We need a very small high-voltage servo for the catalogue. The buyers are model shops and their customers, who fit it in mini helicopters and sailplane fuselages. They complain of two things in small servos: the centre wanders as the insides wear, and one stripped gear means a new servo. So the angle has to stay true under constant vibration, with less than 1° of free play at the horn, and a shop should be able to change gears with a small screwdriver. Figure on 5,000 a year at about €35 each in parts and labour.

The mounting plate has a 23.5 × 12.5 mm bay, open along one long side, with M2 screws at 28 × 7 mm. Under the plate there's room past the ends for the lead. You have 23 mm below the mounting face and 15 mm above it, horn screw included. Keep it under 25 g without the lead. It takes standard 25-tooth, 5 mm horns with an M2.5 screw, and a three-way 2.54 mm receiver plug carrying 333 Hz pulses. Supply is 6.0 to 8.4 V, 2.5 A (21 W) at most. At 8.4 V I want 0.51 N m at stall and 60° in 0.07 s from rest. It must turn 100° each way and hold 1 kg on a 15 mm horn for long spells. It flies in dry weather, −20 to +65 °C.

We're a precision metal shop with some moulding. Our smallest tap is M1.4 and our gear hobs stop at module 0.3, so plan around that.

The designer's answer:

**What the horn asks**

One kilogram on a 15 mm horn is 9.81 × 0.015 = 0.15 N m, the lasting load. The stall load is 0.51 N m, which pulls the horn sideways with 0.51 / 0.015 = 34 N. Sixty degrees in 0.07 s is a mean of 857°/s, or 143 rpm.

The bay leaves a body 12 mm wide, and that width decides almost everything.

**Filling the width with motor**

I take a coreless motor 12 mm across and 14.5 long: 4.4 mN m at stall and 37,000 rpm free at 7.4 V, so about 42,000 rpm at 8.4 V. It is as wide as the case. Its bore breaks through both sides, and the thin edges are milled back to windows 3.4 wide.

With a train efficiency of about 63%, stall torque needs a ratio of at least 0.51 / (0.0044 × 0.63) = 184. Speed caps it: keeping the mean at 70% of free speed, to leave room for run-up and friction, gives 29,400 / 143 = 206. I choose 201.

| Choice | Alternative | Why it loses |
|---|---|---|
| 12 mm motor, open sides | 10 mm motor, closed walls | Torque falls roughly with the cube of diameter, to 2.5 mN m. The ratio becomes about 320, which needs a mean of 46,000 rpm |
| Four spur stages | Three stages, 5.9:1 each | On a 10-tooth pinion of module 0.28 the last wheel would be 16.5 mm across |
| Steel teeth | Moulded plastic teeth | The last mesh carries 101 N; over 2.55 × 0.28 mm that is 141 MPa before the tooth's form factor |
| Magnetic angle sensor | Potentiometer | Its wiper rubs at one spot under vibration, and the centre wanders |
| Milled aluminium case | Die-cast case | Three dies to pay for at 5,000 a year, and every bearing seat and pin hole still to be milled |

**201:1 in a room 6 mm high**

| Mesh | Teeth | Module | Centres, mm |
|---|---|---|---|
| Motor to gear 1 | 9:51 | 0.15 | 4.5 |
| Gear 1 to gear 2 | 14:46 | 0.15 | 4.5 |
| Gear 2 to gear 3 | 9:27 | 0.25 | 4.5 |
| Gear 3 to output | 10:36 | 0.28 | 6.44 |

Equal centres let gears 1 and 3 share one pin, and put gear 2 on the motor's axis. Gear 2's pin can't pass through the motor pinion, so a small bridge on the deck carries its foot. Gear 1 runs through a slit in the bridge, and gear 2 is a hat over it.

The pinions are shifted outwards to keep metal round their bores: 0.30, 0.38 and 0.52 mm on gears 1, 2 and 3. The output wheel is 10.36 across in a room of 10.6.

**Teeth finer than our hobs**

All modules are under 0.3, and coarser teeth would spread the centres beyond the case. So the gears are moulded from steel powder, wheel and pinion in one piece, then case hardened. That saves joining them and suits the cost aim better than wire-cutting each gear. The small bores are broached before hardening, then gauged and matched to graded pins.

**Pins and bearings under stall**

The last mesh pushes gear 3 with 101 / cos 20° = 108 N, near the middle of a pin span of about 6 mm. Gear 2 adds about 50 N the same way, near the top. The pin's foot takes some 60 N of this, 3 mm below the last mesh, so the pin bends with 60 × 3 = 180 N mm. A 1.3 mm pin sees about 830 MPa, which hardened bearing steel bears; a 1 mm pin would see 1,830 MPa.

The pin of gears 1 and 3 slides in both case parts, held between the motor's front and the top case. Pressed into the middle case, it would lock gear 1 in. Its clearance of 0.01 mm at the output wheel's 5.04 mm radius adds about 0.1° of play, and the vibration test must show that the hole doesn't wear.

Two ball bearings, 8 mm apart, carry the output shaft: 5 × 8 × 2 above and 4 × 7 × 2 below. Each takes about half of the 108 N. The horn's 34 N, acting some 3.4 mm above the upper bearing, adds up to 48 N there, so about 100 N at worst. The supplier's static rating has to confirm that.

**Reading the angle through the bearing**

A 3 mm magnet in a brass carrier hangs under the shaft, 1.0 mm above the angle chip. The carrier is 3.9 mm across, so the shaft lifts out through the 4 mm bearing with its magnet.

**Current, heat and wiring**

| Duty | Motor current | Heat in 3 Ω winding |
|---|---|---|
| Hold 0.15 N m | 0.42 A | 0.5 W |
| Lift 0.15 N m | 0.67 A | 1.3 W |
| Reach 0.51 N m | 2.3 A | 16 W |
| Full stall at 8.4 V and −20 °C, no limit | up to 3.4 A | up to 28 W, as the cold winding has only about 2.5 Ω |

The motor is bonded into aluminium, which takes the heat away. A stall can last only seconds. The main board therefore reads motor current through a shunt, and temperature beside the motor, so that firmware can cut back.

The firmware holds the motor to 2.4 A. With 0.02 A for the electronics the servo draws 2.42 A, where a stall without the limit would take 2.8 A, or 3.4 A in the cold. The motor still gives 4.4 × 2.4 / (7.4 / 3) = 4.3 mN m, and the horn needs 4.0. At 3 Ω the limit acts only below a seventh of free speed, so the run-up hardly suffers.

If the shaft stands still for half a second at over 1 A, the limit falls to 0.8 A until the shaft has reached its commanded angle. That still lifts the kilogram, which takes 0.67 A, with 1.9 W in the winding. While the thermistor reads over 85 °C the limit is 0.5 A, which holds the kilogram but can't lift it, with about 0.9 W in the winding, which then has some 3.7 Ω. At +65 °C the winding has about 3.5 Ω, so half a second at 2.4 A puts in 10 J, which warms some 0.8 g of copper by about 32 K.

The main board lies low beside the motor, with the sensor board 7 mm above it on pins. Two short wires feed the motor. The three-core lead leaves at the output end through a grommet hooked behind both case walls.

**Pieces and processes**

| Piece | Material | Process | What it asks of the shape |
|---|---|---|---|
| Three case parts | Aluminium 6061-T6 | Milled, anodised | Rounded pockets; in the upper two, bearing seat and pin holes reached in one set-up |
| Gears 1 to 3 | 16MnCr5 | Metal injection moulded, broached, hardened | Straight draw along the axis |
| Output gear | 16MnCr5 | Moulded, tapped, hardened, ground, nickel plated | Dished wheel; stock on the journals |
| Magnet carrier | Brass C360 | Turned | All bores on one axis |
| Boards | FR4 | Etched, reflowed | Outlines follow the bay |
| Insulating film | PET | Die cut | Flat |
| Grommet | NBR rubber | Moulded | Parts through the lead's plane |

Motor with pinion, bearings, pins, shims, magnet, screws, headers, foam pad and plug are bought. Four M1.4 × 22 screws, our smallest thread, run from below into the top case.

**Going together, coming apart**

1. Press the lower bearing and gear 2's pin into the middle case.
2. Bond in the motor from below, with no adhesive on its front face.
3. Lay the large shim, slide gear 1 under the bridge into the motor pinion, and drop its pin through it onto the motor. Add gear 2 between its shims, the output shaft with its magnet, then gear 3. Grease each.
4. Fit the top case with its bearing.
5. Screw in the sensor board, seat the grommet and solder the main board.
6. Close the bottom case, tighten the four screws, calibrate and test.

For repair, once the horn is off, the four screws release the top case, and gear 3 lifts out, then gear 2 and the output gear. Gear 1's pin then stands free above it and pulls out by hand, and gear 1 slides out from under the bridge. Spares must match the grades of their pins, and the last two meshes are paired, so those gears are best sold as a set. Its output gear comes with the magnet bonded on, and the neutral must be stored again after the change: the firmware does so when a programmer, plugged to the lead, sends it a code in place of pulses.

**Against the brief**

| Target | Verdict |
|---|---|
| Bay 23.5 × 12.5, M2 at 28 × 7 | Met: body 23 × 12, holes 2.5; the grommet stands out 3.5 at one end, under the plate |
| 23 mm below, 15 above | Met: 20.3 over the screw heads, 13.0 over the horn screw on the bare shaft, which leaves 2.0 for the horn's floor under its head |
| Under 25 g without lead | To be tested: nominally 20 g, my tally is about 21.6 g |
| 0.51 N m at stall | To be tested: needs 4.0 of the 4.3 mN m that the motor gives at 2.4 A. Missed with the winding above some 85 °C, where 8.4 V drives less than the 2.3 A needed; a stall at +65 °C gets there in about 0.3 s (point 2 below) |
| 60° in 0.07 s | To be tested: needs a mean of 28,700 rpm |
| 100° each way | Met by the mechanism: nothing blocks the shaft. The firmware that sets the ends is still to be written and tested |
| 1 kg at 15 mm for long | To be tested warm, at 0.6 W in the winding, which has about 3.5 Ω at +65 °C |
| 6.0 to 8.4 V, 2.5 A | To be tested: 2.4 A for the motor and 0.02 A for the electronics make 2.42 A, or 20.3 W at 8.4 V. It relies on the firmware limit, as 8.4 V across 3 Ω alone is 2.8 A, and 3.4 A at −20 °C |
| Play under 1° | To be tested: teeth give 0.2°, my estimate for the whole is 0.6°, of which the sliding pin's foot gives about 0.1° |
| Centre true despite wear | Sensor contactless, on the output shaft; to be tested under vibration |
| Standard horn, plug and pulses | Met for the M2.5 thread and three-way 2.54 plug; the 25-tooth spline is 4.9 across its tips, and its fit in 5 mm horns is to be tried; reading 333 Hz pulses is to be tested with the firmware |
| Gears changed by a shop | Missed for the motor pinion (point 2 below). The other four come out with a screwdriver, but a new output gear needs its neutral stored with a programmer, which is a miss too (also point 2) |
| −20 to +65 °C, dry | To be tested |
| €35, 5,000 a year | Not shown: parts and labour have to be costed before release; milled cases, one-piece moulded gears and a motor bought with its pinion serve it |

How long the gears last under stalls stays open. There is no clutch, and I estimate 2,000 MPa on the tooth flanks at stall, so stalls must stay occasional. How many the moulded teeth survive has to be worked out and tried; if it is too few, the last mesh must be wider. Some weaknesses I accept. There is no seal and no brake: without power, a load turns the train back. Stall protection rests on the firmware alone. That one I don't accept until it is proved, as a stalled motor can burn a hand or set a model alight. Beside the motor windows the case walls thin to about 0.2 mm.

Three things come next, and all hold up the release:

1. Write the firmware to the rules above, the storing of the neutral included, and prove its limits with the horn blocked at 8.4 V, both at −20 °C, where the draw would be highest without them, and at +65 °C. Measure how hot the case gets.
2. Ask the buyer whether a servo with a stripped motor pinion may come back to us, as its motor is bonded in. If it may not, we have to work out a motor seat that a shop can open, which the model doesn't have. Ask also whether shops can be expected to own a programmer, or the firmware must store the neutral without one; whether 0.51 N m is needed from a hot winding, which takes a motor of lower resistance; and how many stalls the gears must survive.
3. Cost parts and labour against the €35, and work out and try how many stalls the last mesh survives.

design.py (build123d, millimetres) builds the pieces and their assembly, and ends with product, the parts list, where each made piece names the folder of its shop programs. Its other words: bodies: what moves as one, the first standing still; joins: how the copies of a body hold; joints: a tree, each at 0 in the pose drawn; couples: gears, screws, belts and cables; cables: drawn only; order: each copy with the way it comes from, and how far; show: about six seconds of the product at work; stands: false if it is held, hung or bolted down; mounted: what a wall, door or bench holds; yearly: how many are made in a year; spec: the ratings, loads, sizes and flows of such a product; drives: what moves each axis; tools: tool points with their payload; tolerances: datums, sizes and fits that matter, by piece. Part 1 of 2:

FILE: design.py
"""Micro high-voltage digital servo: a three-part aluminium case, a coreless motor, four spur stages and a magnetic angle sensor."""
import math
from collections import namedtuple
from functools import cache

from build123d import *


UP = (Align.CENTER, Align.CENTER, Align.MIN)
DOWN = (Align.CENTER, Align.CENTER, Align.MAX)
SIDES = (-1, 1)

# Case. Each part has its origin in the middle of its lower face.
CASE_L, CASE_W, CORNER_R = 23, 12, 0.8
BOTTOM_H, MIDDLE_H, TOP_H = 8, 11, 7.7
TOP_CHAMFER, BOTTOM_CHAMFER = 0.6, 0.3
BOSS_D, BOSS_H, BOSS_CHAMFER, BOSS_HOLE = 9.4, 0.8, 0.3, 5.3
ROOT_R = 0.3  # blends boss and lugs into the top case
LUG_SPAN, LUG_Z, LUG_T, LUG_R, LUG_CHAMFER = 32, 1, 1, 1, 0.2
LUG_HOLE, LUG_PITCH_X, LUG_PITCH_Y, LUG_SLOT = 2.5, 28, 7, 2
WINDOW_W, WINDOW_Z, WINDOW_DROP = 3.4, 3.1, 0.9  # the motor is as wide as the case and shows on both sides
WINDOW_Y, WINDOW_R = 4, 1.5  # where a window's top runs out in the deck
LEAD_IN = 0.3  # on seats, lips, mouths and journals
FINE_LEAD_IN = 0.1  # where a wall or seat can spare no more, and the mating piece brings the rest
LIP_H, LIP_T, TOP_LIP_T, LIP_PLAY, LIP_END_R = 1.2, 0.5, 0.55, 0.03, 0.2  # the middle case locates both its neighbours
POCKET_R = 1.6  # upright corners of the milled pockets

# Case screws
SCREW_D, SCREW_PITCH = 1.4, 0.3
SCREW_L = 22
SCREW_HEAD_D, SCREW_HEAD_H = 2, 1
SCREW_EDGE, SCREW_HOLE = 1.1, 1.5
RECESS_H, RECESS_R = 0.7, 1.25
TAP_DRILL, TAP_DEPTH, TAP_DRILL_DEPTH, TAP_SINK = 1.1, 4.2, 5, 0.1
SCREWS = [(sx * (CASE_L / 2 - SCREW_EDGE), sy * (CASE_W / 2 - SCREW_EDGE)) for sx, sy in ((1, 1), (-1, 1), (-1, -1), (1, -1))]

# Gear train: 20 degree stub involutes with fully round roots, pinions shifted out and wheels in by the same amount
# Wheel and pinion are moulded as one from steel powder, as their teeth are finer than the finest hob
# The fast meshes have backlash to spare; the last two, which set the output's play, are rolled on a master and paired.
Teeth = namedtuple("Teeth", "module count shift backlash flank_depth coat")
PRESSURE_ANGLE, ADDENDUM = 20, 0.9  # the addendum in modules
PINION_FLANK, WHEEL_FLANK = 0.85, 0.7  # how deep the involute runs, in modules: a wheel's tips clear its pinion's root arcs
PLATING = 0.003  # nickel on the output gear, whose flanks are moulded that much under size


def stage(module, pinion, wheel, shift, backlash, wheel_coat=0):
    return Teeth(module, pinion, shift, backlash, PINION_FLANK, 0), Teeth(module, wheel, -shift, backlash, WHEEL_FLANK, wheel_coat)


MOTOR_PINION, WHEEL_1 = stage(0.15, 9, 51, shift=0.4, backlash=0.03)
PINION_1, WHEEL_2 = stage(0.15, 14, 46, shift=0.6, backlash=0.02)
PINION_2, WHEEL_3 = stage(0.25, 9, 27, shift=0.4, backlash=0.01)
PINION_3, OUTPUT_WHEEL = stage(0.28, 10, 36, shift=0.4, backlash=0.01, wheel_coat=PLATING)
MOTOR_X = 5.15
MIDDLE_X = MOTOR_X - WHEEL_1.module * (MOTOR_PINION.count + WHEEL_1.count) / 2
OUTPUT_X = MIDDLE_X - OUTPUT_WHEEL.module * (PINION_3.count + OUTPUT_WHEEL.count) / 2

# Gear pins, with the outside and thickness of their shims
# The gears' bores are sized with a round broach before hardening, as they are too small to ream or hone
# Hardening moves so small a bore by about 0.001. Each is then gauged, and gets a pin of its grade.
Pin = namedtuple("Pin", "d length shim_d shim_t")
LONG_PIN, SHORT_PIN = Pin(1.3, 8.4, 2.4, 0.2), Pin(1.1, 6, 1.8, 0.1)
PIN_PRESS, PIN_SLIP, BORE_PLAY, SHIM_PLAY = 0.01, 0.01, 0.005, 0.05  # the short pin's foot is pressed in; the long pin's foot and both heads slide in the case; the gears run on them
PIN_POSITION = 0.02  # the zone for the pin holes, which each case part gets in one set-up with its bearing seat
PIN_TIP, PIN_HOLE_TOP, SHORT_PIN_SEAT = 0.2, 7.35, 1  # the long pin goes right through the deck and stands on the motor
SHIM_SEAT_D, SHIM_SEAT_H = 2.5, 0.1  # keeps the large shim in place while gear 1 slides in over it

# Gear room; heights are above the deck
ROOM_W, ROOM_H, ROOF_T, RIB_W = 10.6, 6, 0.9, 2.8
END_PLAY = 0.05  # set by the choice of shims
HUB_D, HUB_H = 2.3, 0.1
BRIDGE_D, BRIDGE_H, SLIT_D, SLIT_H = 3.4, 2.2, 8.2, 0.8  # the bridge over the motor pinion carries the short pin; gear 1 runs in its slit
PINION_ROOM_D, PINION_ROOM_H = 2.3, 0.85
GEAR_1_Z, WHEEL_1_W, GEAR_1_H = LONG_PIN.shim_t - SHIM_SEAT_H, 0.45, 1.55
TOOTH_CHAMFER = 0.2  # on pinion 1: leads wheel 2 into mesh, and keeps clear of the output wheel
GEAR_2_Z, WHEEL_2_W, HAT_D, HAT_BORE, HAT_T = 0.7, 0.8, 5, 3.8, 0.7
GEAR_2_H = ROOM_H - END_PLAY - SHORT_PIN.shim_t - GEAR_2_Z
HAT_DEPTH = BRIDGE_H + SHORT_PIN.shim_t - GEAR_2_Z
GEAR_3_Z, WHEEL_3_W = GEAR_1_Z + GEAR_1_H, 1.5
GEAR_3_H = ROOM_H - END_PLAY - GEAR_3_Z

# Ball bearings MR85 and MR74: bore, outside, width
Bearing = namedtuple("Bearing", "bore outside width")
UPPER, LOWER = Bearing(5, 8, 2), Bearing(4, 7, 2)
EDGE_BREAK, RUNNING_GAP = 0.08, 0.02  # on bought rings and heads; between the rings of a bearing, and at the motor bushes
RING_T, RACE_R, RACE_DEPTH, RACE_GAP = 0.45, 0.4, 0.2, 0.003
SHOULDER_W, RELIEF_H, BEARING_PLAY, SEAT_PRESS = 0.45, 0.1, 0.05, 0.01
UPPER_SEAT, LOWER_SEAT = UPPER.outside - SEAT_PRESS, LOWER.outside - SEAT_PRESS  # N7
JOURNAL_PLAY = 0.005  # g4: the output gear lifts out by hand, with its magnet
UPPER_JOURNAL, LOWER_JOURNAL = UPPER.bore - JOURNAL_PLAY, LOWER.bore - JOURNAL_PLAY

# Output gear, with its origin on the lower bearing
SPLINE_D, SPLINE_ROOT, SPLINE_TEETH, SPLINE_LAND = 4.9, 4.3, 25, 0.14  # servo spline, 25 teeth on 5 mm
SPLINE_OUT, SPLINE_CHAMFER = 3.8, 0.4
OUTPUT_H = TOP_H + BOSS_H + SPLINE_OUT
OUTPUT_WHEEL_W, LOWER_COLLAR_D, UPPER_COLLAR_D = 2.55, 4.8, 5.5
DISH_D, DISH_H, DISH_R = 7.6, 1.2, 0.5  # cores the wheel from below
JOURNAL_OVER, STUB_D, STUB_L = 0.1, 1.97, 1.6
HORN_D, HORN_PITCH, HORN_L, HORN_HEAD_D, HORN_HEAD_H, HORN_RIM_R = 2.5, 0.45, 5, 4.5, 1.7, 0.45
HORN_DRILL, HORN_TAP_DEPTH, HORN_DRILL_DEPTH = 2.05, 5.7, 6.5

# Angle sensor
CARRIER_D, CARRIER_L, CARRIER_BORE, CARRIER_NOSE = 3.9, 3.1, 2, 0.15
MAGNET_D, MAGNET_H, MAGNET_EDGE, MAGNET_SEAT_D, MAGNET_SEAT_H = 3, 1.5, 0.2, 3.05, 1.2

# Motor, with its origin on its front face. Its rounded front and chamfered back lead it in, as the bores' walls are too thin for a chamfer.
MOTOR_D, CAN_L, CAN_EDGE_R, CAN_RIM, CAP_D, CAP_L = 12, 13.8, 0.6, 0.15, 11.7, 0.7
MOTOR_BORE, COVER_BORE, DECK_T = 12.05, 12.1, 1.2  # bonded in the middle case, clear in the bottom case
PILOT_D, PILOT_H, NOSE_D, NOSE_H = 2.5, 1.1, 2.49, 0.95  # H7 and h7: the nose centres the pinion
CAN_T, MOTOR_SHAFT_D, MOTOR_SHAFT_L = 0.6, 0.8, 1.85
MOTOR_MAGNET_D, WINDING_T, AIR_GAP, MOTOR_PINION_W = 9, 0.55, 0.15, 0.8
TAG_Y, TAG_W, TAG_T, TAG_L = 3, 1.2, 0.2, 1.4

# Electronics bay
FLOOR_T, SIDE_WALL, END_WALL, CORNER_CUT = 0.8, 0.7, 0.8, 2.3
LEDGE_Z, LEDGE_W, LEDGE_PLAY, SENSOR_LEDGE_W = 2.8, 0.6, 0.3, 0.45  # the main board rests on a foam pad, clear of the ledge that backs it
BAY_END_X, BAY_ROOF_T, LIP_END_X, LIP_GAP = -1.3, 2.6, -3, 6
BOARD_T, BOARD_R, SENSOR_BOARD_PLAY, MAIN_BOARD_PLAY, STACK_H = 0.8, 0.5, 0.1, 0.35, 7
SENSOR_LEDGE_Z = LEDGE_Z + LEDGE_PLAY + 2 * BOARD_T + STACK_H - BOTTOM_H
FILM_T, FILM_PLAY = 0.1, 0.2
# Places on both boards count from the output axis.
BOARD_END_X = BAY_END_X - SENSOR_BOARD_PLAY
BOARD_SCREWS = [(2.9, s * 3.2) for s in SIDES]  # they draw the sensor board against its ledge
BOARD_SCREW_L, BOARD_TAP_DEPTH, BOARD_DRILL_DEPTH, LAND_X = 3.5, 3.2, 4, 4.4  # the two lands that they enter run at 45 degrees from LAND_X
HEADER_X, HEADER_Y, HEADER_PITCH, HEADER_HOLE = -0.8, 3.3, 1.27, 0.65
HEADER_PIN, HEADER_BAR_W, HEADER_BAR_H, HEADER_TAIL = 0.4, 2.1, 1, 0.7
HEADER_HOLES = [(HEADER_X + sx * HEADER_PITCH / 2, sy * HEADER_Y) for sy in SIDES for sx in SIDES]
WIRE_HOLE = 0.6
LEAD_HOLES = [(0.7, k * 1.5) for k in (-1, 0, 1)]  # signal, supply, ground
MOTOR_HOLES = [(3.55, s * 3.85) for s in SIDES]
CONTROLLER_X, CONTROLLER_H = -2.3, 0.9  # the chip under the main board
PAD_W, PAD_T = 3, 1.6  # closing the case squeezes the pad to 1.3 under that chip

# Grommet, with its origin on the end face of the case
GROMMET_Z, GROMMET_W, GROMMET_H, GROMMET_T, GROMMET_R = 6.7, 5.6, 3.4, 1.6, 0.6
GROMMET_OUT, GROMMET_EDGE_R, TAPER_ROOT, TAPER_TIP, TAPER_R = 3.5, 0.18, (5.2, 3), (4.9, 2.4), 0.45
SEAM_OUT, SEAM_H = 0.08, 0.2  # the mould's parting line, along both sides
NOTCH_W, NOTCH_H = 4.6, 2 * (BOTTOM_H - GROMMET_Z)
NECK_OVER, WAY_D = 0.3, 1  # the closed case squeezes the neck on the lead, for which the way is tight
KEEPER_W, KEEPER_T, KEEPER_R, KEEPER_DROP, KEEPER_RISE = 5.6, 1.3, 0.2, 1.1, 1.1  # it hooks behind the walls of both case parts
CORE_D, CORE_PITCH, MOTOR_WIRE_D = 1.15, 1.2, 0.6

# JR servo plug, three ways at 2.54, with its origin where the lead enters
PLUG_L, PLUG_W, PLUG_T, PLUG_PITCH, PLUG_KEY = 14.8, 7.8, 2.6, 2.54, 0.5
GRIP_L, GRIP_W = 5.1, 8.4
WAY_W, WAY_H, WAY_L, MOUTH = 1.7, 1.6, 14, 0.9
LATCH_ROOT, LATCH_TIP, LATCH_W, LATCH_SUNK, RIB_SUNK, PLUG_WINDOW_END = 4, 7.4, 1.3, 0.15, 0.5, 9.2
CRIMP_X, CRIMP_L, CRIMP_D, SOCKET_W, LOBE_R, RECEIVER_PIN = 1.2, 2, 1.54, 1.5, 0.4, 0.64
PLUG_PLACE = Location((33.5, 5.4, 6.3), (43, -17, -32))

# The lead's loop: points on the red core, each with the step across to the brown one
LEAD_RUN = [
    ((-19, 0.1, 6.7), (0.1, 1.2, 0)),
    ((-23.9, 0.8, 5.6), (0.4, 1.1, 0)),
    ((-30.3, 2.8, 8.4), (0.4, 1.1, -0.3)),
    ((-34.9, 6, 14.4), (-0.5, 1, -0.5)),
    ((-35.7, 9, 21.8), (-0.3, 1.1, -0.3)),
    ((-32.4, 11, 27.6), (0.1, 1.2, -0.2)),
    ((-24.2, 12, 29.5), (0.4, 0.9, -0.6)),
    ((-14.9, 11.5, 25.5), (-0.3, 0.3, -1.1)),
    ((3.1, 9.5, 16.5), (-0.3, 0.3, -1.1)),
    ((19.6, 7.5, 10), (-0.4, -0.2, -1.3)),
    ((24.5, 6.6, 8.4), (-0.4, -0.4, -1.5)),
    ((29.4, 5.8, 7.5), (-0.4, -0.6, -1.6)),
]

# Heights in the product, from the crowns of its four case screws
Z_BOTTOM = SCREW_HEAD_H - RECESS_H
Z_MIDDLE = Z_BOTTOM + BOTTOM_H
Z_DECK = Z_MIDDLE + MIDDLE_H
Z_MOTOR = Z_DECK - DECK_T
Z_MAIN_BOARD = Z_BOTTOM + LEDGE_Z + LEDGE_PLAY
Z_SENSOR_BOARD = Z_MAIN_BOARD + BOARD_T + STACK_H
Z_CARRIER = Z_DECK - LOWER.width - JOURNAL_OVER - CARRIER_L
TRAVEL = 100


def polar(r, angle):
    return r * math.cos(angle), r * math.sin(angle)


def tip_radius(teeth):
    return teeth.module * (teeth.count / 2 + ADDENDUM + teeth.shift)


def meshed(teeth, mate, mate_angle):
    """The angle at which a gear meshes with its mate on the -x side, or with the mate's side turned to it."""
    return (180 + 180 / teeth.count - mate_angle * mate.count / teeth.count) % (360 / teeth.count)


@cache
def tooth_outline(teeth):
    """A spur gear with one tooth on +x. Each root is one arc, tangent to both its flanks."""
    m, count, shift, backlash, flank_depth, coat = teeth
    alpha, pitch_r, step = math.radians(PRESSURE_ANGLE), m * count / 2, 2 * math.pi / count
    base_r = pitch_r * math.cos(alpha)
    thickness = m * (math.pi / 2 + 2 * shift * math.tan(alpha)) - backlash / 2 - 2 * coat / math.cos(alpha)
    base_half = thickness / (2 * pitch_r) + math.tan(alpha) - alpha
    foot, tip = [math.sqrt(max((r / base_r) ** 2 - 1, 0)) for r in (pitch_r + m * (shift - flank_depth), tip_radius(teeth))]
    arcs = 2 if count < 40 else 1
    rolls = [foot + (tip - foot) * k / (2 * arcs) for k in range(2 * arcs + 1)]
    flank = [(base_r * math.hypot(1, roll), base_half - roll + math.atan(roll)) for roll in rolls]
    (foot_r, foot_half), (tip_r, tip_half) = flank[0], flank[-1]
    along, across = polar(foot_r, step / 2 - foot_half)
    slope = step / 2 - base_half + foot
    root_r = along - across * (1 - math.sin(slope)) / math.cos(slope)

    with BuildSketch() as outline:
        with BuildLine():
            for k in range(count):
                at = k * step
                for s in SIDES:
                    for n in range(arcs):
                        ThreePointArc(*[polar(r, at + s * half) for r, half in flank[2 * n:2 * n + 3]])
                ThreePointArc(*[polar(tip_r, at + s * tip_half) for s in (-1, 0, 1)])
                ThreePointArc(polar(foot_r, at + foot_half), polar(root_r, at + step / 2), polar(foot_r, at + step - foot_half))
        make_face()
    return outline.sketch


def spline_outline():
    step, tip, root = 2 * math.pi / SPLINE_TEETH, SPLINE_LAND / SPLINE_D, SPLINE_LAND / SPLINE_ROOT
    corners = ((SPLINE_D, -tip), (SPLINE_D, tip), (SPLINE_ROOT, step / 2 - root), (SPLINE_ROOT, step / 2 + root))
    with BuildSketch() as outline:
        Polygon(*[polar(d / 2, k * step + a) for k in range(SPLINE_TEETH) for d, a in corners], align=None)
    return outline.sketch


def half_section(*points):
    """A section to revolve about z, from (radius, z) corners."""
    with BuildSketch(Plane.XZ) as section:
        with BuildLine():
            Polyline(*points, close=True)
        make_face()
    return section.sketch


def bore_section(d, depth, z, way, lead_in=LEAD_IN):
    """A flat-bottomed bore with a lead-in, entered at height z and running up (way 1) or down (-1)."""
    return half_section((0, z), (d / 2 + lead_in, z), (d / 2, z + way * lead_in), (d / 2, z + way * depth), (0, z + way * depth))


def tapped_section(d, depth, drill, drill_depth, z, way):
    """A blind tapped hole with its countersink and the point of a 140 degree drill."""
    point = drill / 2 * math.tan(math.radians(20))
    steps = ((0, 0), (d / 2 + TAP_SINK, 0), (d / 2, TAP_SINK), (d / 2, depth), (drill / 2, depth), (drill / 2, drill_depth), (0, drill_depth + point))
    return half_section(*[(r, z + way * h) for r, h in steps])


def revolved(section, *places):
    """A section revolved about an upright axis at each place."""
    with BuildPart() as tool:
        revolve(section, Axis.Z)
    return [Pos(*place) * tool.part for place in places]


def case_outline():
    with BuildSketch() as outline:
        RectangleRounded(CASE_L, CASE_W, CORNER_R)
    return outline.sketch


def room_outline(inset=0):
    """The gear room, round at both ends."""
    with BuildSketch() as outline:
        with Locations(((OUTPUT_X + MOTOR_X) / 2, 0)):
            SlotCenterToCenter(MOTOR_X - OUTPUT_X, ROOM_W - 2 * inset)
    return outline.sketch


def bay_outline(inset, end_x, end_r=POCKET_R):
    """The electronics bay, its corners cut off beside the screws."""
    x, y = -CASE_L / 2 + END_WALL + inset, CASE_W / 2 - SIDE_WALL - inset
    cut = CORNER_CUT - inset * (2 - math.sqrt(2))
    with BuildSketch() as outline:
        Polygon((end_x, -y), (end_x, y), (x + cut, y), (x, y - cut), (x, cut - y), (x + cut, -y), align=None)
        fillet(outline.vertices().sort_by(Axis.X)[:4], POCKET_R)
        fillet(outline.vertices().group_by(Axis.X)[-1], end_r)
    return outline.sketch


def sensor_room_outline():
    """The room over the sensor board: inside its ledge, and between the two lands for its screws."""
    inset = LIP_T + SENSOR_LEDGE_W
    x, y = -CASE_L / 2 + END_WALL + inset, CASE_W / 2 - SIDE_WALL - inset
    cut, tip = CORNER_CUT - inset * (2 - math.sqrt(2)), OUTPUT_X + LAND_X
    with BuildSketch() as outline:
        Polygon((tip - y, -y), (tip, 0), (tip - y, y), (x + cut, y), (x, y - cut), (x, cut - y), (x + cut, -y), align=None)
        fillet(outline.vertices(), POCKET_R)
    return outline.sketch


def lip_outline():
    """The outside of the lips that enter the bottom case."""
    return bay_outline(LIP_PLAY, LIP_END_X, LIP_END_R)


def floor_outline(inset=0):
    """The lowest step of the bottom case, under both the main board and the motor."""
    r = CASE_W / 2 - SIDE_WALL - LEDGE_W - inset
    with BuildSketch() as outline:
        add(bay_outline(LEDGE_W + inset, MOTOR_X + POCKET_R))
        with Locations((MOTOR_X, 0)):
            Circle(r)
    return outline.sketch


def roof_recess_outline():
    """A horseshoe that lightens the roof and leaves a rib for the two pins."""
    width = (ROOM_W - RIB_W) / 2
    r = (RIB_W + width) / 2
    with BuildSketch() as outline:
        with Locations((MOTOR_X, 0)):
            Circle(ROOM_W / 2)
            Circle(RIB_W / 2, mode=Mode.SUBTRACT)
            Rectangle(ROOM_W, ROOM_W, align=(Align.MAX, Align.CENTER), mode=Mode.SUBTRACT)
        with Locations(*[((MIDDLE_X + MOTOR_X) / 2, s * r) for s in SIDES]):
            Rectangle(MOTOR_X - MIDDLE_X, width)
        with Locations(*[(MIDDLE_X, s * r) for s in SIDES]):
            Circle(width / 2)
    return outline.sketch


def lug_blank():
    """Both lugs, blended into the body's ends and chamfered round their outline."""
    with BuildPart() as plate:
        Box(LUG_SPAN + 2, CASE_W + 2, LUG_T, align=UP)
        extrude(case_outline(), LUG_T + 2 * ROOT_R)
        fillet(plate.faces().filter_by(Plane.XY).sort_by(Axis.Z)[1].inner_wires()[0].edges(), ROOT_R)
    with BuildPart() as lugs:
        with BuildSketch():
            RectangleRounded(LUG_SPAN, CASE_W, LUG_R)
        extrude(amount=LUG_T + ROOT_R)
        chamfer(lugs.edges().group_by(Axis.Z)[-1], LUG_CHAMFER + ROOT_R)
        add(plate.part, mode=Mode.INTERSECT)
    return lugs.part


def make_top_case():
    with BuildPart() as top:
        add(Pos(0, 0, LUG_Z) * lug_blank())
        with BuildSketch(Plane.XY.offset(LUG_Z)):
            with GridLocations(LUG_PITCH_X, LUG_PITCH_Y, 2, 2):
                Circle(LUG_HOLE / 2)
            with GridLocations(LUG_SPAN, 0, 2, 1):
                SlotCenterToCenter(LUG_SPAN - LUG_PITCH_X, LUG_SLOT)
        extrude(amount=LUG_T, mode=Mode.SUBTRACT)
        # Body and bearing boss
        extrude(case_outline(), TOP_H)
        chamfer(top.edges().group_by(Axis.Z)[-1], TOP_CHAMFER)
        with Locations((OUTPUT_X, 0, TOP_H)):
            Cylinder(BOSS_D / 2, BOSS_H, align=UP)
        fillet(top.edges().filter_by_position(Axis.Z, TOP_H, TOP_H).sort_by(SortBy.LENGTH)[-1], ROOT_R)
        chamfer(top.edges().group_by(Axis.Z)[-1], BOSS_CHAMFER)
        # Gear room, bearing seat, pin holes and threads
        extrude(room_outline(), ROOM_H, mode=Mode.SUBTRACT)
        extrude(Pos(0, 0, ROOM_H) * roof_recess_outline(), TOP_H - ROOF_T - ROOM_H, dir=(0, 0, 1), mode=Mode.SUBTRACT)
        add(revolved(bore_section(UPPER_SEAT, UPPER.width + BEARING_PLAY, ROOM_H, 1), (OUTPUT_X, 0)), mode=Mode.SUBTRACT)
        with Locations((OUTPUT_X, 0, ROOM_H)):
            Cylinder(UPPER.outside / 2 - SHOULDER_W, UPPER.width + BEARING_PLAY + RELIEF_H, align=UP, mode=Mode.SUBTRACT)
            Hole(BOSS_HOLE / 2)
        for pin, x in ((LONG_PIN, MIDDLE_X), (SHORT_PIN, MOTOR_X)):
            add(revolved(bore_section(pin.d + PIN_SLIP, PIN_HOLE_TOP - ROOM_H, ROOM_H, 1, FINE_LEAD_IN), (x, 0)), mode=Mode.SUBTRACT)
        add(revolved(tapped_section(SCREW_D, TAP_DEPTH, TAP_DRILL, TAP_DRILL_DEPTH, 0, 1), *SCREWS), mode=Mode.SUBTRACT)
    return top.part


def make_middle_case():
    with BuildPart() as middle:
        extrude(case_outline(), MIDDLE_H)
        extrude(Pos(0, 0, MIDDLE_H) * room_outline(LIP_PLAY), LIP_H)
        chamfer(middle.edges().group_by(Axis.Z)[-1], LEAD_IN)
        extrude(Pos(0, 0, MIDDLE_H) * room_outline(TOP_LIP_T), LIP_H, mode=Mode.SUBTRACT)
        extrude(lip_outline(), -LIP_H)
        chamfer(middle.edges().group_by(Axis.Z)[0], FINE_LEAD_IN)
        Box(CASE_L, LIP_GAP, LIP_H, align=DOWN, mode=Mode.SUBTRACT)
        # Bridge over the motor pinion, slit for the wheel of gear 1
        with Locations((MOTOR_X, 0, MIDDLE_H)):
            Cylinder(BRIDGE_D / 2, BRIDGE_H, align=UP)
        with Locations((MIDDLE_X, 0, MIDDLE_H)):
            Cylinder(SLIT_D / 2, SLIT_H, align=UP, mode=Mode.SUBTRACT)
            Cylinder(SHIM_SEAT_D / 2, SHIM_SEAT_H, align=DOWN, mode=Mode.SUBTRACT)
        add(revolved(bore_section(SHORT_PIN.d - PIN_PRESS, SHORT_PIN_SEAT, MIDDLE_H + BRIDGE_H, -1, FINE_LEAD_IN), (MOTOR_X, 0)), mode=Mode.SUBTRACT)
        add(revolved(bore_section(LONG_PIN.d + PIN_SLIP, DECK_T, MIDDLE_H - SHIM_SEAT_H, -1, FINE_LEAD_IN), (MIDDLE_X, 0)), mode=Mode.SUBTRACT)
        # Motor bore with its pilot and its two windows
        with Locations((MOTOR_X, 0)):
            Cylinder(MOTOR_BORE / 2, MIDDLE_H - DECK_T, align=UP, mode=Mode.SUBTRACT)
            Cylinder(PINION_ROOM_D / 2, MIDDLE_H + PINION_ROOM_H, align=UP, mode=Mode.SUBTRACT)
        add(revolved(bore_section(PILOT_D, PILOT_H, MIDDLE_H - DECK_T, 1), (MOTOR_X, 0)), mode=Mode.SUBTRACT)
        with BuildSketch():
            with Locations(*[(MOTOR_X, s * (WINDOW_Y + CASE_W / 2)) for s in SIDES]):
                RectangleRounded(WINDOW_W, CASE_W, WINDOW_R)
        extrude(amount=MIDDLE_H - WINDOW_DROP, mode=Mode.SUBTRACT)
        # Sensor bay, with ledge and threads for the board, and the lower bearing's seat over it
        extrude(Pos(0, 0, -LIP_H) * bay_outline(LIP_T, BAY_END_X), LIP_H + SENSOR_LEDGE_Z, mode=Mode.SUBTRACT)
        extrude(sensor_room_outline(), MIDDLE_H - BAY_ROOF_T, mode=Mode.SUBTRACT)
        thread = tapped_section(SCREW_D, BOARD_TAP_DEPTH, TAP_DRILL, BOARD_DRILL_DEPTH, SENSOR_LEDGE_Z, 1)
        add(revolved(thread, *[(OUTPUT_X + x, y) for x, y in BOARD_SCREWS]), mode=Mode.SUBTRACT)
        add(revolved(bore_section(LOWER_SEAT, LOWER.width, MIDDLE_H, -1), (OUTPUT_X, 0)), mode=Mode.SUBTRACT)
        with Locations((OUTPUT_X, 0)):
            Hole(LOWER.outside / 2 - SHOULDER_W)
        with Locations(*SCREWS):
            Hole(SCREW_HOLE / 2)
    return middle.part


def make_bottom_case():
    with BuildPart() as bottom:
        extrude(case_outline(), BOTTOM_H)
        chamfer(bottom.edges().group_by(Axis.Z)[0], BOTTOM_CHAMFER)
        extrude(Pos(0, 0, FLOOR_T) * floor_outline(), BOTTOM_H, mode=Mode.SUBTRACT)
        extrude(Pos(0, 0, LEDGE_Z) * bay_outline(0, MOTOR_X + POCKET_R), BOTTOM_H, mode=Mode.SUBTRACT)
        extrude(Pos(0, 0, BOTTOM_H - LEAD_IN) * bay_outline(0, MOTOR_X + POCKET_R), LEAD_IN, taper=-45, mode=Mode.SUBTRACT)
        with Locations((MOTOR_X, 0, WINDOW_Z)):
            Cylinder(COVER_BORE / 2, BOTTOM_H, align=UP, mode=Mode.SUBTRACT)
            Box(WINDOW_W, CASE_W, BOTTOM_H, align=UP, mode=Mode.SUBTRACT)
        with Locations((-CASE_L / 2, 0, BOTTOM_H)):
            Box(4 * END_WALL, NOTCH_W, NOTCH_H, align=DOWN, mode=Mode.SUBTRACT)
        with BuildSketch(Plane.YZ.offset(-CASE_L / 2)):
            with Locations(*[(s * NOTCH_W / 2, BOTTOM_H) for s in SIDES]):
                RegularPolygon(LEAD_IN, 4)
        extrude(amount=2 * END_WALL, mode=Mode.SUBTRACT)
        with BuildSketch():
            with Locations(*[(x + math.copysign(RECESS_R, x), y + math.copysign(RECESS_R, y)) for x, y in SCREWS]):
                RectangleRounded(4 * RECESS_R, 4 * RECESS_R, RECESS_R)
        extrude(amount=RECESS_H, mode=Mode.SUBTRACT)
        with Locations(*SCREWS):
            Hole(SCREW_HOLE / 2)
    return bottom.part


def end_chamfer(r, z, size):
    """The section that cuts a 45 degree chamfer round the upper end of teeth."""
    return half_section((r - size, z), (r + size, z), (r + size, z - 2 * size))


def make_gear_1(bored=True):
    with BuildPart() as gear:
        extrude(tooth_outline(WHEEL_1), WHEEL_1_W, dir=(0, 0, 1))
        extrude(tooth_outline(PINION_1), GEAR_1_H, dir=(0, 0, 1))
        revolve(end_chamfer(tip_radius(PINION_1), GEAR_1_H, TOOTH_CHAMFER), Axis.Z, mode=Mode.SUBTRACT)
        if bored:
            revolve(bore_section(LONG_PIN.d + BORE_PLAY, GEAR_1_H, GEAR_1_H, -1, FINE_LEAD_IN), Axis.Z, mode=Mode.SUBTRACT)
    return gear.part


def make_gear_2(bored=True):
    with BuildPart() as gear:
        extrude(tooth_outline(WHEEL_2), WHEEL_2_W, dir=(0, 0, 1))
        Cylinder(HAT_D / 2, HAT_DEPTH + HAT_T, align=UP)
        extrude(tooth_outline(PINION_2), GEAR_2_H, dir=(0, 0, 1))
        Cylinder(HAT_BORE / 2, HAT_DEPTH, align=UP, mode=Mode.SUBTRACT)
        if bored:
            revolve(bore_section(SHORT_PIN.d + BORE_PLAY, GEAR_2_H, HAT_DEPTH, 1, FINE_LEAD_IN), Axis.Z, mode=Mode.SUBTRACT)
    return gear.part


def make_gear_3(bored=True):
    with BuildPart() as gear:
        extrude(tooth_outline(PINION_3), GEAR_3_H - HUB_H, dir=(0, 0, 1))
        extrude(Pos(0, 0, GEAR_3_H - HUB_H) * tooth_outline(WHEEL_3), WHEEL_3_W, dir=(0, 0, -1))
        Cylinder(HUB_D / 2, GEAR_3_H, align=UP)
        if bored:
            revolve(bore_section(LONG_PIN.d + BORE_PLAY, GEAR_3_H, 0, 1, FINE_LEAD_IN), Axis.Z, mode=Mode.SUBTRACT)
    return gear.part


def output_dish():
    """The ring that is cored out of the output wheel."""
    with BuildPart() as dish:
        with Locations((0, 0, GEAR_3_Z)):
            Cylinder(DISH_D / 2, DISH_H, align=UP)
            Cylinder(LOWER_COLLAR_D / 2, DISH_H, align=UP, mode=Mode.SUBTRACT)
        fillet(dish.edges().group_by(Axis.Z)[-1], DISH_R)
    return dish.part


def make_output_gear(stock=0, tapped=True):
    """Wheel, journals and spline in one piece. stock: left on the ground seats and their shoulders."""
    stub, lower, upper = STUB_D / 2 + stock, LOWER_JOURNAL / 2 + stock, UPPER_JOURNAL / 2 + stock
    neck_z = -LOWER.width - JOURNAL_OVER
    spline_z = ROOM_H + UPPER.width
    run_out = upper - SPLINE_ROOT / 2 + FINE_LEAD_IN  # the spline's grooves end in a cone, which leads the journal into its bearing
    with BuildPart() as gear:
        extrude(Pos(0, 0, spline_z) * spline_outline(), OUTPUT_H - spline_z, dir=(0, 0, 1))
        revolve(end_chamfer(SPLINE_D / 2, OUTPUT_H, SPLINE_CHAMFER), Axis.Z, mode=Mode.SUBTRACT)
        revolve(half_section(
            (0, neck_z - STUB_L), (stub - LEAD_IN - stock, neck_z - STUB_L), (stub, neck_z - STUB_L + LEAD_IN + stock), (stub, neck_z),
            (lower - LEAD_IN - stock, neck_z), (lower, neck_z + LEAD_IN + stock), (lower, -stock), (LOWER_COLLAR_D / 2, -stock), (LOWER_COLLAR_D / 2, GEAR_3_Z),
            (UPPER_COLLAR_D / 2, GEAR_3_Z), (UPPER_COLLAR_D / 2, ROOM_H + stock), (upper, ROOM_H + stock), (upper, spline_z),
            (upper - run_out, spline_z + run_out), (0, spline_z + run_out)), Axis.Z)
        extrude(Pos(0, 0, GEAR_3_Z) * tooth_outline(OUTPUT_WHEEL), OUTPUT_WHEEL_W, dir=(0, 0, 1))
        add(output_dish(), mode=Mode.SUBTRACT)
        if tapped:
            revolve(tapped_section(HORN_D, HORN_TAP_DEPTH, HORN_DRILL, HORN_DRILL_DEPTH, OUTPUT_H, -1), Axis.Z, mode=Mode.SUBTRACT)
    return gear.part


def make_magnet_carrier():
    with BuildPart() as carrier:
        Cylinder(CARRIER_D / 2, CARRIER_L, align=UP)
        chamfer(carrier.edges().filter_by(GeomType.CIRCLE), CARRIER_NOSE)
        revolve(bore_section(CARRIER_BORE, CARRIER_L, CARRIER_L, -1), Axis.Z, mode=Mode.SUBTRACT)
        revolve(bore_section(MAGNET_SEAT_D, MAGNET_SEAT_H, 0, 1, FINE_LEAD_IN), Axis.Z, mode=Mode.SUBTRACT)
    return carrier.part


def keeper(x, width, height):
    """A hook of the grommet, from x to its inner end, reaching that far up or down from the lead."""
    with BuildPart() as hook:
        with BuildSketch():
            with Locations((x, 0)):
                RectangleRounded(END_WALL + KEEPER_T - x, width, KEEPER_R, align=(Align.MIN, Align.CENTER))
        extrude(amount=height)
        with BuildSketch(Plane.XZ):
            with Locations((x, height)):
                RegularPolygon(LEAD_IN, 4)
        extrude(amount=width, both=True, mode=Mode.SUBTRACT)
    return hook.part


def make_grommet(hole=True):
    with BuildPart() as grommet:
        Box(GROMMET_T, GROMMET_W, GROMMET_H, align=(Align.MAX, Align.CENTER, Align.CENTER))
        fillet(grommet.edges().filter_by(Axis.X), GROMMET_R)
        fillet(grommet.faces().sort_by(Axis.X)[0].edges(), GROMMET_EDGE_R)
        for x, size in ((-GROMMET_T, TAPER_ROOT), (-GROMMET_OUT, TAPER_TIP)):
            with BuildSketch(Plane.YZ.offset(x)):
                RectangleRounded(*size, TAPER_R)
        loft()
        side = [(x, w / 2 + SEAM_OUT) for x, w in ((0, GROMMET_W), (-GROMMET_T, GROMMET_W), (-GROMMET_T, TAPER_ROOT[0]), (-GROMMET_OUT, TAPER_TIP[0]))]
        with BuildSketch():
            Polygon(*side, *[(x, -y) for x, y in side[::-1]], align=None)
        extrude(amount=SEAM_H / 2, both=True)
        # Neck, and the hooks behind the bottom and the middle case
        Box(END_WALL + KEEPER_T, NOTCH_W, NOTCH_H + NECK_OVER, align=(Align.MIN, Align.CENTER, Align.CENTER))
        add(keeper(END_WALL, KEEPER_W, -NOTCH_H / 2 - KEEPER_DROP))
        add(keeper(END_WALL, KEEPER_W, NOTCH_H / 2))
        add(keeper(END_WALL + LIP_T, NOTCH_W, NOTCH_H / 2 + KEEPER_RISE))
        if hole:
            with BuildSketch(Plane.YZ):
                SlotCenterToCenter(2 * CORE_PITCH, WAY_D)
            extrude(amount=GROMMET_OUT, both=True, mode=Mode.SUBTRACT)
    return grommet.part


def make_insulating_film():
    with BuildPart() as film:
        extrude(floor_outline(FILM_PLAY), FILM_T)
    return film.part


def main_board_outline():
    return Pos(-OUTPUT_X, 0) * bay_outline(MAIN_BOARD_PLAY, BOARD_END_X, BOARD_R)


def sensor_board_outline():
    return Pos(-OUTPUT_X, 0) * bay_outline(LIP_T + SENSOR_BOARD_PLAY, BOARD_END_X)


def make_main_board():
    with BuildPart() as board:
        extrude(main_board_outline(), BOARD_T)
        with Locations(*HEADER_HOLES):
            Hole(HEADER_HOLE / 2)
        with Locations(*LEAD_HOLES, *MOTOR_HOLES):
            Hole(WIRE_HOLE / 2)
    return board.part


def make_sensor_board():
    with BuildPart() as board:
        extrude(sensor_board_outline(), BOARD_T)
        with Locations(*HEADER_HOLES):
            Hole(HEADER_HOLE / 2)
        with Locations(*BOARD_SCREWS):
            Hole(SCREW_HOLE / 2)
    return board.part


# Bought parts


def make_header_pins():
    with BuildPart() as pins:
        with Locations((0, 0, STACK_H / 2)), GridLocations(HEADER_PITCH, 0, 2, 1):
            Box(HEADER_PIN, HEADER_PIN, STACK_H + 2 * (BOARD_T + HEADER_TAIL))
    return pins.part


def make_header_bars():
    with BuildPart() as bars:
        with Locations((0, 0, 0), (0, 0, STACK_H - HEADER_BAR_H)):
            Box(2 * HEADER_PITCH, HEADER_BAR_W, HEADER_BAR_H, align=UP)
        add(make_header_pins(), mode=Mode.SUBTRACT)
    return bars.part


def make_foam_pad():
    with BuildPart() as pad:
        Box(PAD_W, PAD_W, PAD_T, align=UP)
    return pad.part


def make_motor_can():
    """Steel shell, with the bearing tube and the magnet that it carries."""
    with BuildPart() as can:
        Cylinder(MOTOR_D / 2, CAN_L, align=DOWN)
        fillet(can.edges().group_by(Axis.Z)[-1], CAN_EDGE_R)
        chamfer(can.edges().group_by(Axis.Z)[0], CAN_RIM)
        with Locations((0, 0, -CAN_T)):
            Cylinder(MOTOR_D / 2 - CAN_T, CAN_L, align=DOWN, mode=Mode.SUBTRACT)
        with Locations((0, 0, NOSE_H)):
            Cylinder(NOSE_D / 2, CAN_L / 2, align=DOWN)
        with Locations((0, 0, -2 * CAN_T)):
            Cylinder(MOTOR_MAGNET_D / 2, CAN_L * 2 / 3, align=DOWN)
        Hole(MOTOR_SHAFT_D / 2 + RUNNING_GAP)
    return can.part


def make_motor_rotor():
    """Shaft, commutator and cup winding."""
    shaft, cup = MOTOR_SHAFT_D / 2, MOTOR_MAGNET_D / 2 + AIR_GAP
    floor_z = -2 * CAN_T - CAN_L * 2 / 3 - 2 * AIR_GAP
    with BuildPart() as rotor:
        revolve(half_section(
            (0, MOTOR_SHAFT_L), (shaft, MOTOR_SHAFT_L), (shaft, floor_z), (cup, floor_z), (cup, -2 * CAN_T), (cup + WINDING_T, -2 * CAN_T),
            (cup + WINDING_T, floor_z - CAN_T), (2 * shaft, floor_z - CAN_T), (2 * shaft, CAP_L - CAN_L + AIR_GAP), (0, CAP_L - CAN_L + AIR_GAP)), Axis.Z)
    return rotor.part


def make_motor_tags():
    with BuildPart() as tags:
        with Locations((0, 0, -CAN_L - CAP_L)), GridLocations(0, 2 * TAG_Y, 1, 2):
            Box(TAG_W, TAG_T, TAG_L, align=DOWN)
    return tags.part


def make_motor_cap():
    with BuildPart() as cap:
        with Locations((0, 0, -CAN_L)):
            Cylinder(CAP_D / 2, CAP_L, align=DOWN)
            chamfer(cap.edges().group_by(Axis.Z)[0], LEAD_IN)
            Cylinder(MOTOR_D / 2 - CAN_T, CAP_L, align=UP)
    return cap.part


def make_motor_pinion():
    with BuildPart() as pinion:
        extrude(tooth_outline(MOTOR_PINION), MOTOR_PINION_W, dir=(0, 0, -1))
        Hole(MOTOR_SHAFT_D / 2)
    return pinion.part


def ball_track(bearing, r):
    """The ring that the balls sweep."""
    with BuildPart() as track:
        with Locations((0, 0, bearing.width / 2)):
            Torus(bearing.bore / 2 + RING_T - RACE_DEPTH + RACE_R, r)
    return track.part


def make_inner_ring(bearing):
    with BuildPart() as ring:
        Cylinder(bearing.bore / 2 + RING_T, bearing.width, align=UP)
        Hole(bearing.bore / 2)
        chamfer(ring.edges().filter_by(GeomType.CIRCLE).sort_by(SortBy.RADIUS)[:2], EDGE_BREAK)
        add(ball_track(bearing, RACE_R), mode=Mode.SUBTRACT)
    return ring.part


def make_outer_ring(bearing):
    """Balls and cage are a band on this ring, with a bead that runs in the inner ring's groove"""
    with BuildPart() as ring:
        Cylinder(bearing.outside / 2, bearing.width, align=UP)
        chamfer(ring.edges().filter_by(GeomType.CIRCLE), EDGE_BREAK)
        with Locations((0, 0, 0), (0, 0, bearing.width)):
            Cylinder(bearing.outside / 2 - RING_T, 2 * RELIEF_H, mode=Mode.SUBTRACT)
        Hole(bearing.bore / 2 + RING_T + RUNNING_GAP)
        add(ball_track(bearing, RACE_R - RACE_GAP))
    return ring.part


def make_pin(size):
    with BuildPart() as pin:
        Cylinder(size.d / 2, size.length, align=UP)
        chamfer(pin.edges().group_by(Axis.Z)[0], FINE_LEAD_IN)
        chamfer(pin.edges().group_by(Axis.Z)[-1], PIN_TIP)
    return pin.part


def make_shim(pin):
    with BuildPart() as shim:
        Cylinder(pin.shim_d / 2, pin.shim_t, align=UP)
        Hole((pin.d + SHIM_PLAY) / 2)
    return shim.part


def make_magnet():
    with BuildPart() as magnet:
        Cylinder(MAGNET_D / 2, MAGNET_H, align=DOWN)
        chamfer(magnet.edges().filter_by(GeomType.CIRCLE), MAGNET_EDGE)
    return magnet.part


def make_pan_screw(d, length, head_d, head_h, rim_r=EDGE_BREAK):
    """A cross-recessed pan head screw."""
    with BuildPart() as screw:
        Cylinder(head_d / 2, head_h, align=UP)
        fillet(screw.edges().group_by(Axis.Z)[-1], 0.6 * head_h)
        fillet(screw.edges().group_by(Axis.Z)[0], rim_r)
        Cylinder(d / 2, length, align=DOWN)
        chamfer(screw.edges().group_by(Axis.Z)[0], d / 10)
        for plane in (Plane.XZ, Plane.YZ):
            with BuildSketch(plane):
                with Locations((0, head_h)):
                    Trapezoid(0.55 * head_d, 0.7 * head_h, 55, rotation=180, align=(Align.CENTER, Align.MIN))
            extrude(amount=head_d / 16, both=True, mode=Mode.SUBTRACT)
    return screw.part


def make_plug_housing():
    ways = [k * PLUG_PITCH for k in (-1, 0, 1)]
    start = (Align.MIN, Align.CENTER, Align.CENTER)
    with BuildPart() as plug:
        Box(PLUG_L, PLUG_W, PLUG_T, align=start)
        fillet(plug.edges().filter_by(Axis.Z).group_by(Axis.X)[-1], PLUG_KEY)
        Box(GRIP_L, GRIP_W, PLUG_T, align=start)
        with BuildSketch(Plane.YZ.offset(GRIP_L)):  # two bevels key it in the receiver
            with Locations(*[(s * PLUG_W / 2, -PLUG_T / 2) for s in SIDES]):
                RegularPolygon(PLUG_KEY, 4)
        extrude(amount=PLUG_L, mode=Mode.SUBTRACT)
        with Locations(*[(0, y) for y in ways]):
            Box(WAY_L, WAY_W, WAY_H, align=start, mode=Mode.SUBTRACT)
            Box(PLUG_L, MOUTH, MOUTH, align=start, mode=Mode.SUBTRACT)
        with Locations(*[(LATCH_ROOT, y, 0) for y in ways]):
            Box(PLUG_WINDOW_END - LATCH_ROOT, WAY_W, PLUG_T, align=(Align.MIN, Align.CENTER, Align.MIN), mode=Mode.SUBTRACT)
        with Locations((LATCH_ROOT, 0, PLUG_T / 2)):
            Box(PLUG_WINDOW_END - LATCH_ROOT, 2 * PLUG_PITCH, LATCH_SUNK, align=(Align.MIN, Align.CENTER, Align.MAX), mode=Mode.SUBTRACT)
        with Locations((LATCH_TIP, 0, PLUG_T / 2)):  # the ribs step down beside the sockets
            Box(PLUG_WINDOW_END - LATCH_TIP, 2 * PLUG_PITCH, RIB_SUNK, align=(Align.MIN, Align.CENTER, Align.MAX), mode=Mode.SUBTRACT)
        for y in ways:  # latches, which drop in behind the sockets
            with BuildSketch(Plane.XZ.offset(-y)):
                Polygon((LATCH_ROOT, WAY_H / 2), (LATCH_TIP, WAY_H / 4), (LATCH_TIP, PLUG_T / 2 - 2 * LATCH_SUNK), (LATCH_ROOT, PLUG_T / 2 - LATCH_SUNK), align=None)
            extrude(amount=LATCH_W / 2, both=True)
    return plug.part

def make_plug_contact():
    """A rolled socket for the receiver's square pin, with crimps on the strands and on the insulation."""
    with BuildPart() as contact:
        with BuildSketch(Plane.YZ.offset(LATCH_TIP)):
            with Locations((0, -WAY_H / 2)):
                Rectangle(SOCKET_W, WAY_H - LOBE_R, align=(Align.CENTER, Align.MIN))
            with Locations(*[(s * (SOCKET_W / 2 - LOBE_R), WAY_H / 2 - LOBE_R) for s in SIDES]):
                Circle(LOBE_R)
            Rectangle(RECEIVER_PIN, RECEIVER_PIN, mode=Mode.SUBTRACT)
        extrude(amount=WAY_L - LATCH_TIP)
        with Locations((CRIMP_X, 0, -WAY_H / 2)):
            Box(LATCH_TIP - CRIMP_X, CORE_D, WAY_H / 2, align=(Align.MIN, Align.CENTER, Align.MIN))
        with BuildSketch(Plane.YZ.offset(CRIMP_X)):
            Circle(CRIMP_D / 2)
        extrude(amount=CRIMP_L)
        with BuildSketch(Plane.YZ.offset(CRIMP_X)):
            Circle(CORE_PITCH / 2)
        extrude(amount=CRIMP_L, mode=Mode.SUBTRACT)
    return contact.part


def through(points, first, last):
    """A cable's points, each with the way that it runs there."""
    points = [Vector(p) for p in points]
    ways = [Vector(first), *[(b - p).normalized() + (p - a).normalized() for a, p, b in zip(points, points[1:], points[2:])], Vector(last)]
    return [["case", [round(v, 2) for v in p], [round(v, 2) for v in way.normalized()]] for p, way in zip(points, ways)]


def lead_core(k):
    """One core of the lead, from its hole in the main board to its contact. k: -1 signal, 0 supply, 1 ground."""
    x, y = LEAD_HOLES[k + 1]
    inside = through([(OUTPUT_X + x, y, Z_MAIN_BOARD + BOARD_T), (-CASE_L / 2 + END_WALL + KEEPER_T, k * CORE_PITCH, Z_BOTTOM + GROMMET_Z)], (0, 0, 1), (-1, 0, 0))
    loop = [(-CASE_L / 2 - GROMMET_OUT, k * CORE_PITCH, Z_BOTTOM + GROMMET_Z), *[Vector(p) + Vector(across) * k for p, across in LEAD_RUN]]
    mouth, crimp = [(PLUG_PLACE * Pos(s, -k * PLUG_PITCH, 0)).position for s in (0, CRIMP_X + CRIMP_L)]
    return inside + through([*loop, mouth], (-1, 0, 0), crimp - mouth) + through([mouth, crimp], crimp - mouth, crimp - mouth)[1:]


def motor_wire(side):
    """From a tag along the floor, and up into the main board."""
    x, y = MOTOR_HOLES[side > 0]
    low = Z_BOTTOM + FLOOR_T + FILM_T + MOTOR_WIRE_D * 0.6
    tag = (MOTOR_X - TAG_W / 2, side * TAG_Y, Z_MOTOR - CAN_L - CAP_L - TAG_L + MOTOR_WIRE_D / 2)
    turn = (OUTPUT_X + x + Z_MAIN_BOARD - low, y, low)
    return through([tag, turn], (-1, 0, 0), (-1, 0, 0)) + [["case", [round(OUTPUT_X + x, 2), y, Z_MAIN_BOARD], [0, 0, 1]]]


if __name__ == "__main__":
    gear_3_angle = meshed(PINION_3, OUTPUT_WHEEL, 0)
    gear_2_angle = meshed(PINION_2, WHEEL_3, gear_3_angle)
    gear_1_angle = meshed(PINION_1, WHEEL_2, gear_2_angle - 180) + 180
    motor_angle = meshed(MOTOR_PINION, WHEEL_1, gear_1_angle)
    motor = Location((MOTOR_X, 0, Z_MOTOR))
    headers = [Location((OUTPUT_X + HEADER_X, s * HEADER_Y, Z_MAIN_BOARD + BOARD_T)) for s in SIDES]
    case_screw = make_pan_screw(SCREW_D, SCREW_L, SCREW_HEAD_D, SCREW_HEAD_H)
    board_screw = make_pan_screw(SCREW_D, BOARD_SCREW_L, SCREW_HEAD_D, SCREW_HEAD_H)
    shim, contact, header_pins, header_bars = make_shim(SHORT_PIN), make_plug_contact(), make_header_pins(), make_header_bars()
    assembly = Compound(children=[
        Location((0, 0, Z_MIDDLE)) * make_middle_case(),  # Middle case-1
        Location((0, 0, Z_DECK)) * make_top_case(),  # Top case-1
        Location((0, 0, Z_BOTTOM)) * make_bottom_case(),  # Bottom case-1
        *[Location((x, y, Z_BOTTOM + RECESS_H), (180, 0, 0)) * case_screw for x, y in SCREWS],  # Case screw
        motor * make_motor_can(),  # Motor can-1
        motor * make_motor_cap(),  # Motor cap-1
        motor * make_motor_tags(),  # Motor tags-1
        motor * make_motor_rotor(),  # Motor rotor-1
        Location((MOTOR_X, 0, Z_MOTOR + MOTOR_SHAFT_L), (0, 0, motor_angle)) * make_motor_pinion(),  # Motor pinion-1
        Location((MIDDLE_X, 0, Z_MOTOR)) * make_pin(LONG_PIN),  # Long pin-1
        Location((MOTOR_X, 0, Z_DECK + BRIDGE_H - SHORT_PIN_SEAT)) * make_pin(SHORT_PIN),  # Short pin-1
        Location((MIDDLE_X, 0, Z_DECK + GEAR_1_Z), (0, 0, gear_1_angle)) * make_gear_1(),  # Gear 1-1
        Location((MOTOR_X, 0, Z_DECK + GEAR_2_Z), (0, 0, gear_2_angle)) * make_gear_2(),  # Gear 2-1
        Location((MIDDLE_X, 0, Z_DECK + GEAR_3_Z), (0, 0, gear_3_angle)) * make_gear_3(),  # Gear 3-1
        Location((MIDDLE_X, 0, Z_DECK - SHIM_SEAT_H)) * make_shim(LONG_PIN),  # Large shim-1
        Location((MOTOR_X, 0, Z_DECK + BRIDGE_H)) * shim,  # Small shim-1
        Location((MOTOR_X, 0, Z_DECK + ROOM_H - SHORT_PIN.shim_t)) * shim,  # Small shim-2
        Location((OUTPUT_X, 0, Z_DECK)) * make_output_gear(),  # Output gear-1
        Location((OUTPUT_X, 0, Z_DECK + OUTPUT_H)) * make_pan_screw(HORN_D, HORN_L, HORN_HEAD_D, HORN_HEAD_H, HORN_RIM_R),  # Horn screw-1
        Location((OUTPUT_X, 0, Z_DECK + ROOM_H)) * make_inner_ring(UPPER),  # Upper inner ring-1
        Location((OUTPUT_X, 0, Z_DECK + ROOM_H)) * make_outer_ring(UPPER),  # Upper outer ring-1
        Location((OUTPUT_X, 0, Z_DECK - LOWER.width)) * make_inner_ring(LOWER),  # Lower inner ring-1
        Location((OUTPUT_X, 0, Z_DECK - LOWER.width)) * make_outer_ring(LOWER),  # Lower outer ring-1
        Location((OUTPUT_X, 0, Z_CARRIER)) * make_magnet_carrier(),  # Magnet carrier-1
        Location((OUTPUT_X, 0, Z_CARRIER + MAGNET_SEAT_H)) * make_magnet(),  # Sensor magnet-1
        Location((OUTPUT_X, 0, Z_MAIN_BOARD)) * make_main_board(),  # Main board-1
        Location((OUTPUT_X, 0, Z_SENSOR_BOARD)) * make_sensor_board(),  # Sensor board-1
        *[Location((OUTPUT_X + x, y, Z_SENSOR_BOARD), (180, 0, 0)) * board_screw for x, y in BOARD_SCREWS],  # Board screw
        *[place * header_pins for place in headers],  # Header pins
        *[place * header_bars for place in headers],  # Header bars
        Location((0, 0, Z_BOTTOM + FLOOR_T)) * make_insulating_film(),  # Insulating film-1
        Location((OUTPUT_X + CONTROLLER_X, 0, Z_BOTTOM + FLOOR_T + FILM_T)) * make_foam_pad(),  # Foam pad-1
        Location((-CASE_L / 2, 0, Z_BOTTOM + GROMMET_Z)) * make_grommet(),  # Grommet-1
        PLUG_PLACE * make_plug_housing(),  # Plug housing-1
        *[PLUG_PLACE * Location((0, k * PLUG_PITCH, 0)) * contact for k in (-1, 0, 1)],  # Plug contact
    ])

CASE_ALLOY, GEAR_STEEL = "aluminium 6061-T6", "case-hardening steel 16MnCr5"  # as powder, the like grade 8620
MOTOR = "coreless DC motor 12 x 14.5, 7.4 V, 37000 rpm, 3 ohm, 4.4 mN m at stall, with a 9-tooth pinion"
GREASE = "synthetic lithium grease with MoS2, NLGI 1, -40 to 120 C"  # 0.05 g in all, on teeth, pins and shims
UPPER_NAME, LOWER_NAME = "ball bearing MR85, 5 x 8 x 2, open, greased", "ball bearing MR74, 4 x 7 x 2, open, greased"
HEADER = "board stacking pin header 1x2, 1.27 mm pitch, 7 high"
PLUG = "JR servo plug, 3 ways, 2.54 mm pitch, gold crimp contacts, 3 A"
MOTOR_COPIES = ["Motor can-1", "Motor cap-1", "Motor tags-1", "Motor rotor-1", "Motor pinion-1"]
ABOVE, BELOW = [0, 0, 1], [0, 0, -1]


def hinge(name, x, **more):
    return {"name": name, "type": "hinge", "on": "case", "moves": name, "at": [x, 0, Z_DECK], "axis": [0, 0, 1], **more}


def male(d, pitch, length):
    return [{"male": True, "d": d, "pitch": pitch, "from": [0, 0, 0], "to": [0, 0, -length]}]


def pin_tolerances(seam_z, register_y, bearing_z, long_z, short_z):
    """Both pin holes of a case part, measured from its seam, its bearing seat and the side of its register. Holes are given by a height on their axis."""
    datums = [[0, (CASE_W + ROOM_W) / 4, seam_z], [OUTPUT_X, 0, bearing_z], [0, register_y, seam_z + LIP_H / 2]]
    holes = [[round(MIDDLE_X, 2), 0, long_z], [MOTOR_X, 0, short_z]]
    return {"general": "ISO 2768-mK", "datums": datums, "features": [{"at": at, "size": "H7", "position": PIN_POSITION} for at in holes]}


product = {
    "name": "Micro high-voltage digital servo",
    "yearly": 5000,
    "pieces": {
        "Top case": {"folder": "top_case", "material": CASE_ALLOY, "finish": "#28282a anodised"},
        "Middle case": {"folder": "middle_case", "material": CASE_ALLOY, "finish": "#e60a1e anodised"},
        "Bottom case": {"folder": "bottom_case", "material": CASE_ALLOY, "finish": "#28282a anodised"},
        "Gear 1": {"folder": "gear_1", "material": GEAR_STEEL, "finish": "steel"},
        "Gear 2": {"folder": "gear_2", "material": GEAR_STEEL, "finish": "steel"},
        "Gear 3": {"folder": "gear_3", "material": GEAR_STEEL, "finish": "steel"},
        "Output gear": {"folder": "output_gear", "material": GEAR_STEEL, "finish": "nickel"},
        "Magnet carrier": {"folder": "magnet_carrier", "material": "brass C360", "finish": "brass"},
        "Main board": {"folder": "main_board", "material": "FR4", "finish": "green"},
        "Sensor board": {"folder": "sensor_board", "material": "FR4", "finish": "green"},
        "Insulating film": {"folder": "insulating_film", "material": "PET", "finish": "#c8821e plastic"},
        "Grommet": {"folder": "grommet", "material": "rubber NBR", "finish": "black rubber"},
        "Case screw": {"bought": "precision pan head screw M1.4 x 22, head 2, cross recess, with locking patch", "material": "steel", "finish": "nickel", "grams": 0.24, "threads": male(SCREW_D, SCREW_PITCH, SCREW_L)},
        "Horn screw": {"bought": "pan head screw JIS B1111 M2.5 x 5, cross recess, with locking patch", "material": "steel", "finish": "blackened steel", "grams": 0.33, "threads": male(HORN_D, HORN_PITCH, HORN_L)},
        "Board screw": {"bought": "precision pan head screw M1.4 x 3.5, head 2, cross recess, with locking patch", "material": "stainless steel 304", "finish": "steel", "grams": 0.05, "threads": male(SCREW_D, SCREW_PITCH, BOARD_SCREW_L)},
        "Motor can": {"bought": MOTOR, "material": "steel, nickel plated", "finish": "nickel", "grams": 6.3},
        "Motor cap": {"bought": MOTOR, "material": "PBT-GF30", "finish": "black plastic", "grams": 0.15},
        "Motor tags": {"bought": MOTOR, "material": "brass, tinned", "finish": "brass"},
        "Motor rotor": {"bought": MOTOR, "material": "copper winding on a steel shaft", "finish": "copper", "grams": 1},
        "Motor pinion": {"bought": MOTOR, "material": "hardened steel", "finish": "steel", "grams": 0.007},
        "Long pin": {"bought": "dowel pin 1.3 x 8.4, length +0/-0.2, hardened and ground, graded in steps of 0.002", "material": "bearing steel 100Cr6", "finish": "steel", "grams": 0.09},
        "Short pin": {"bought": "dowel pin 1.1 x 6, length +0/-0.2, hardened and ground, graded in steps of 0.002", "material": "bearing steel 100Cr6", "finish": "steel", "grams": 0.04},
        "Large shim": {"bought": "shim washer 1.35 x 2.4 x 0.2", "material": "phosphor bronze", "finish": "bronze"},
        "Small shim": {"bought": "shim washer 1.15 x 1.8 x 0.1", "material": "phosphor bronze", "finish": "bronze"},
        "Upper inner ring": {"bought": UPPER_NAME, "material": "bearing steel 100Cr6", "finish": "steel", "grams": 0.1},
        "Upper outer ring": {"bought": UPPER_NAME, "material": "bearing steel 100Cr6", "finish": "steel", "grams": 0.17},
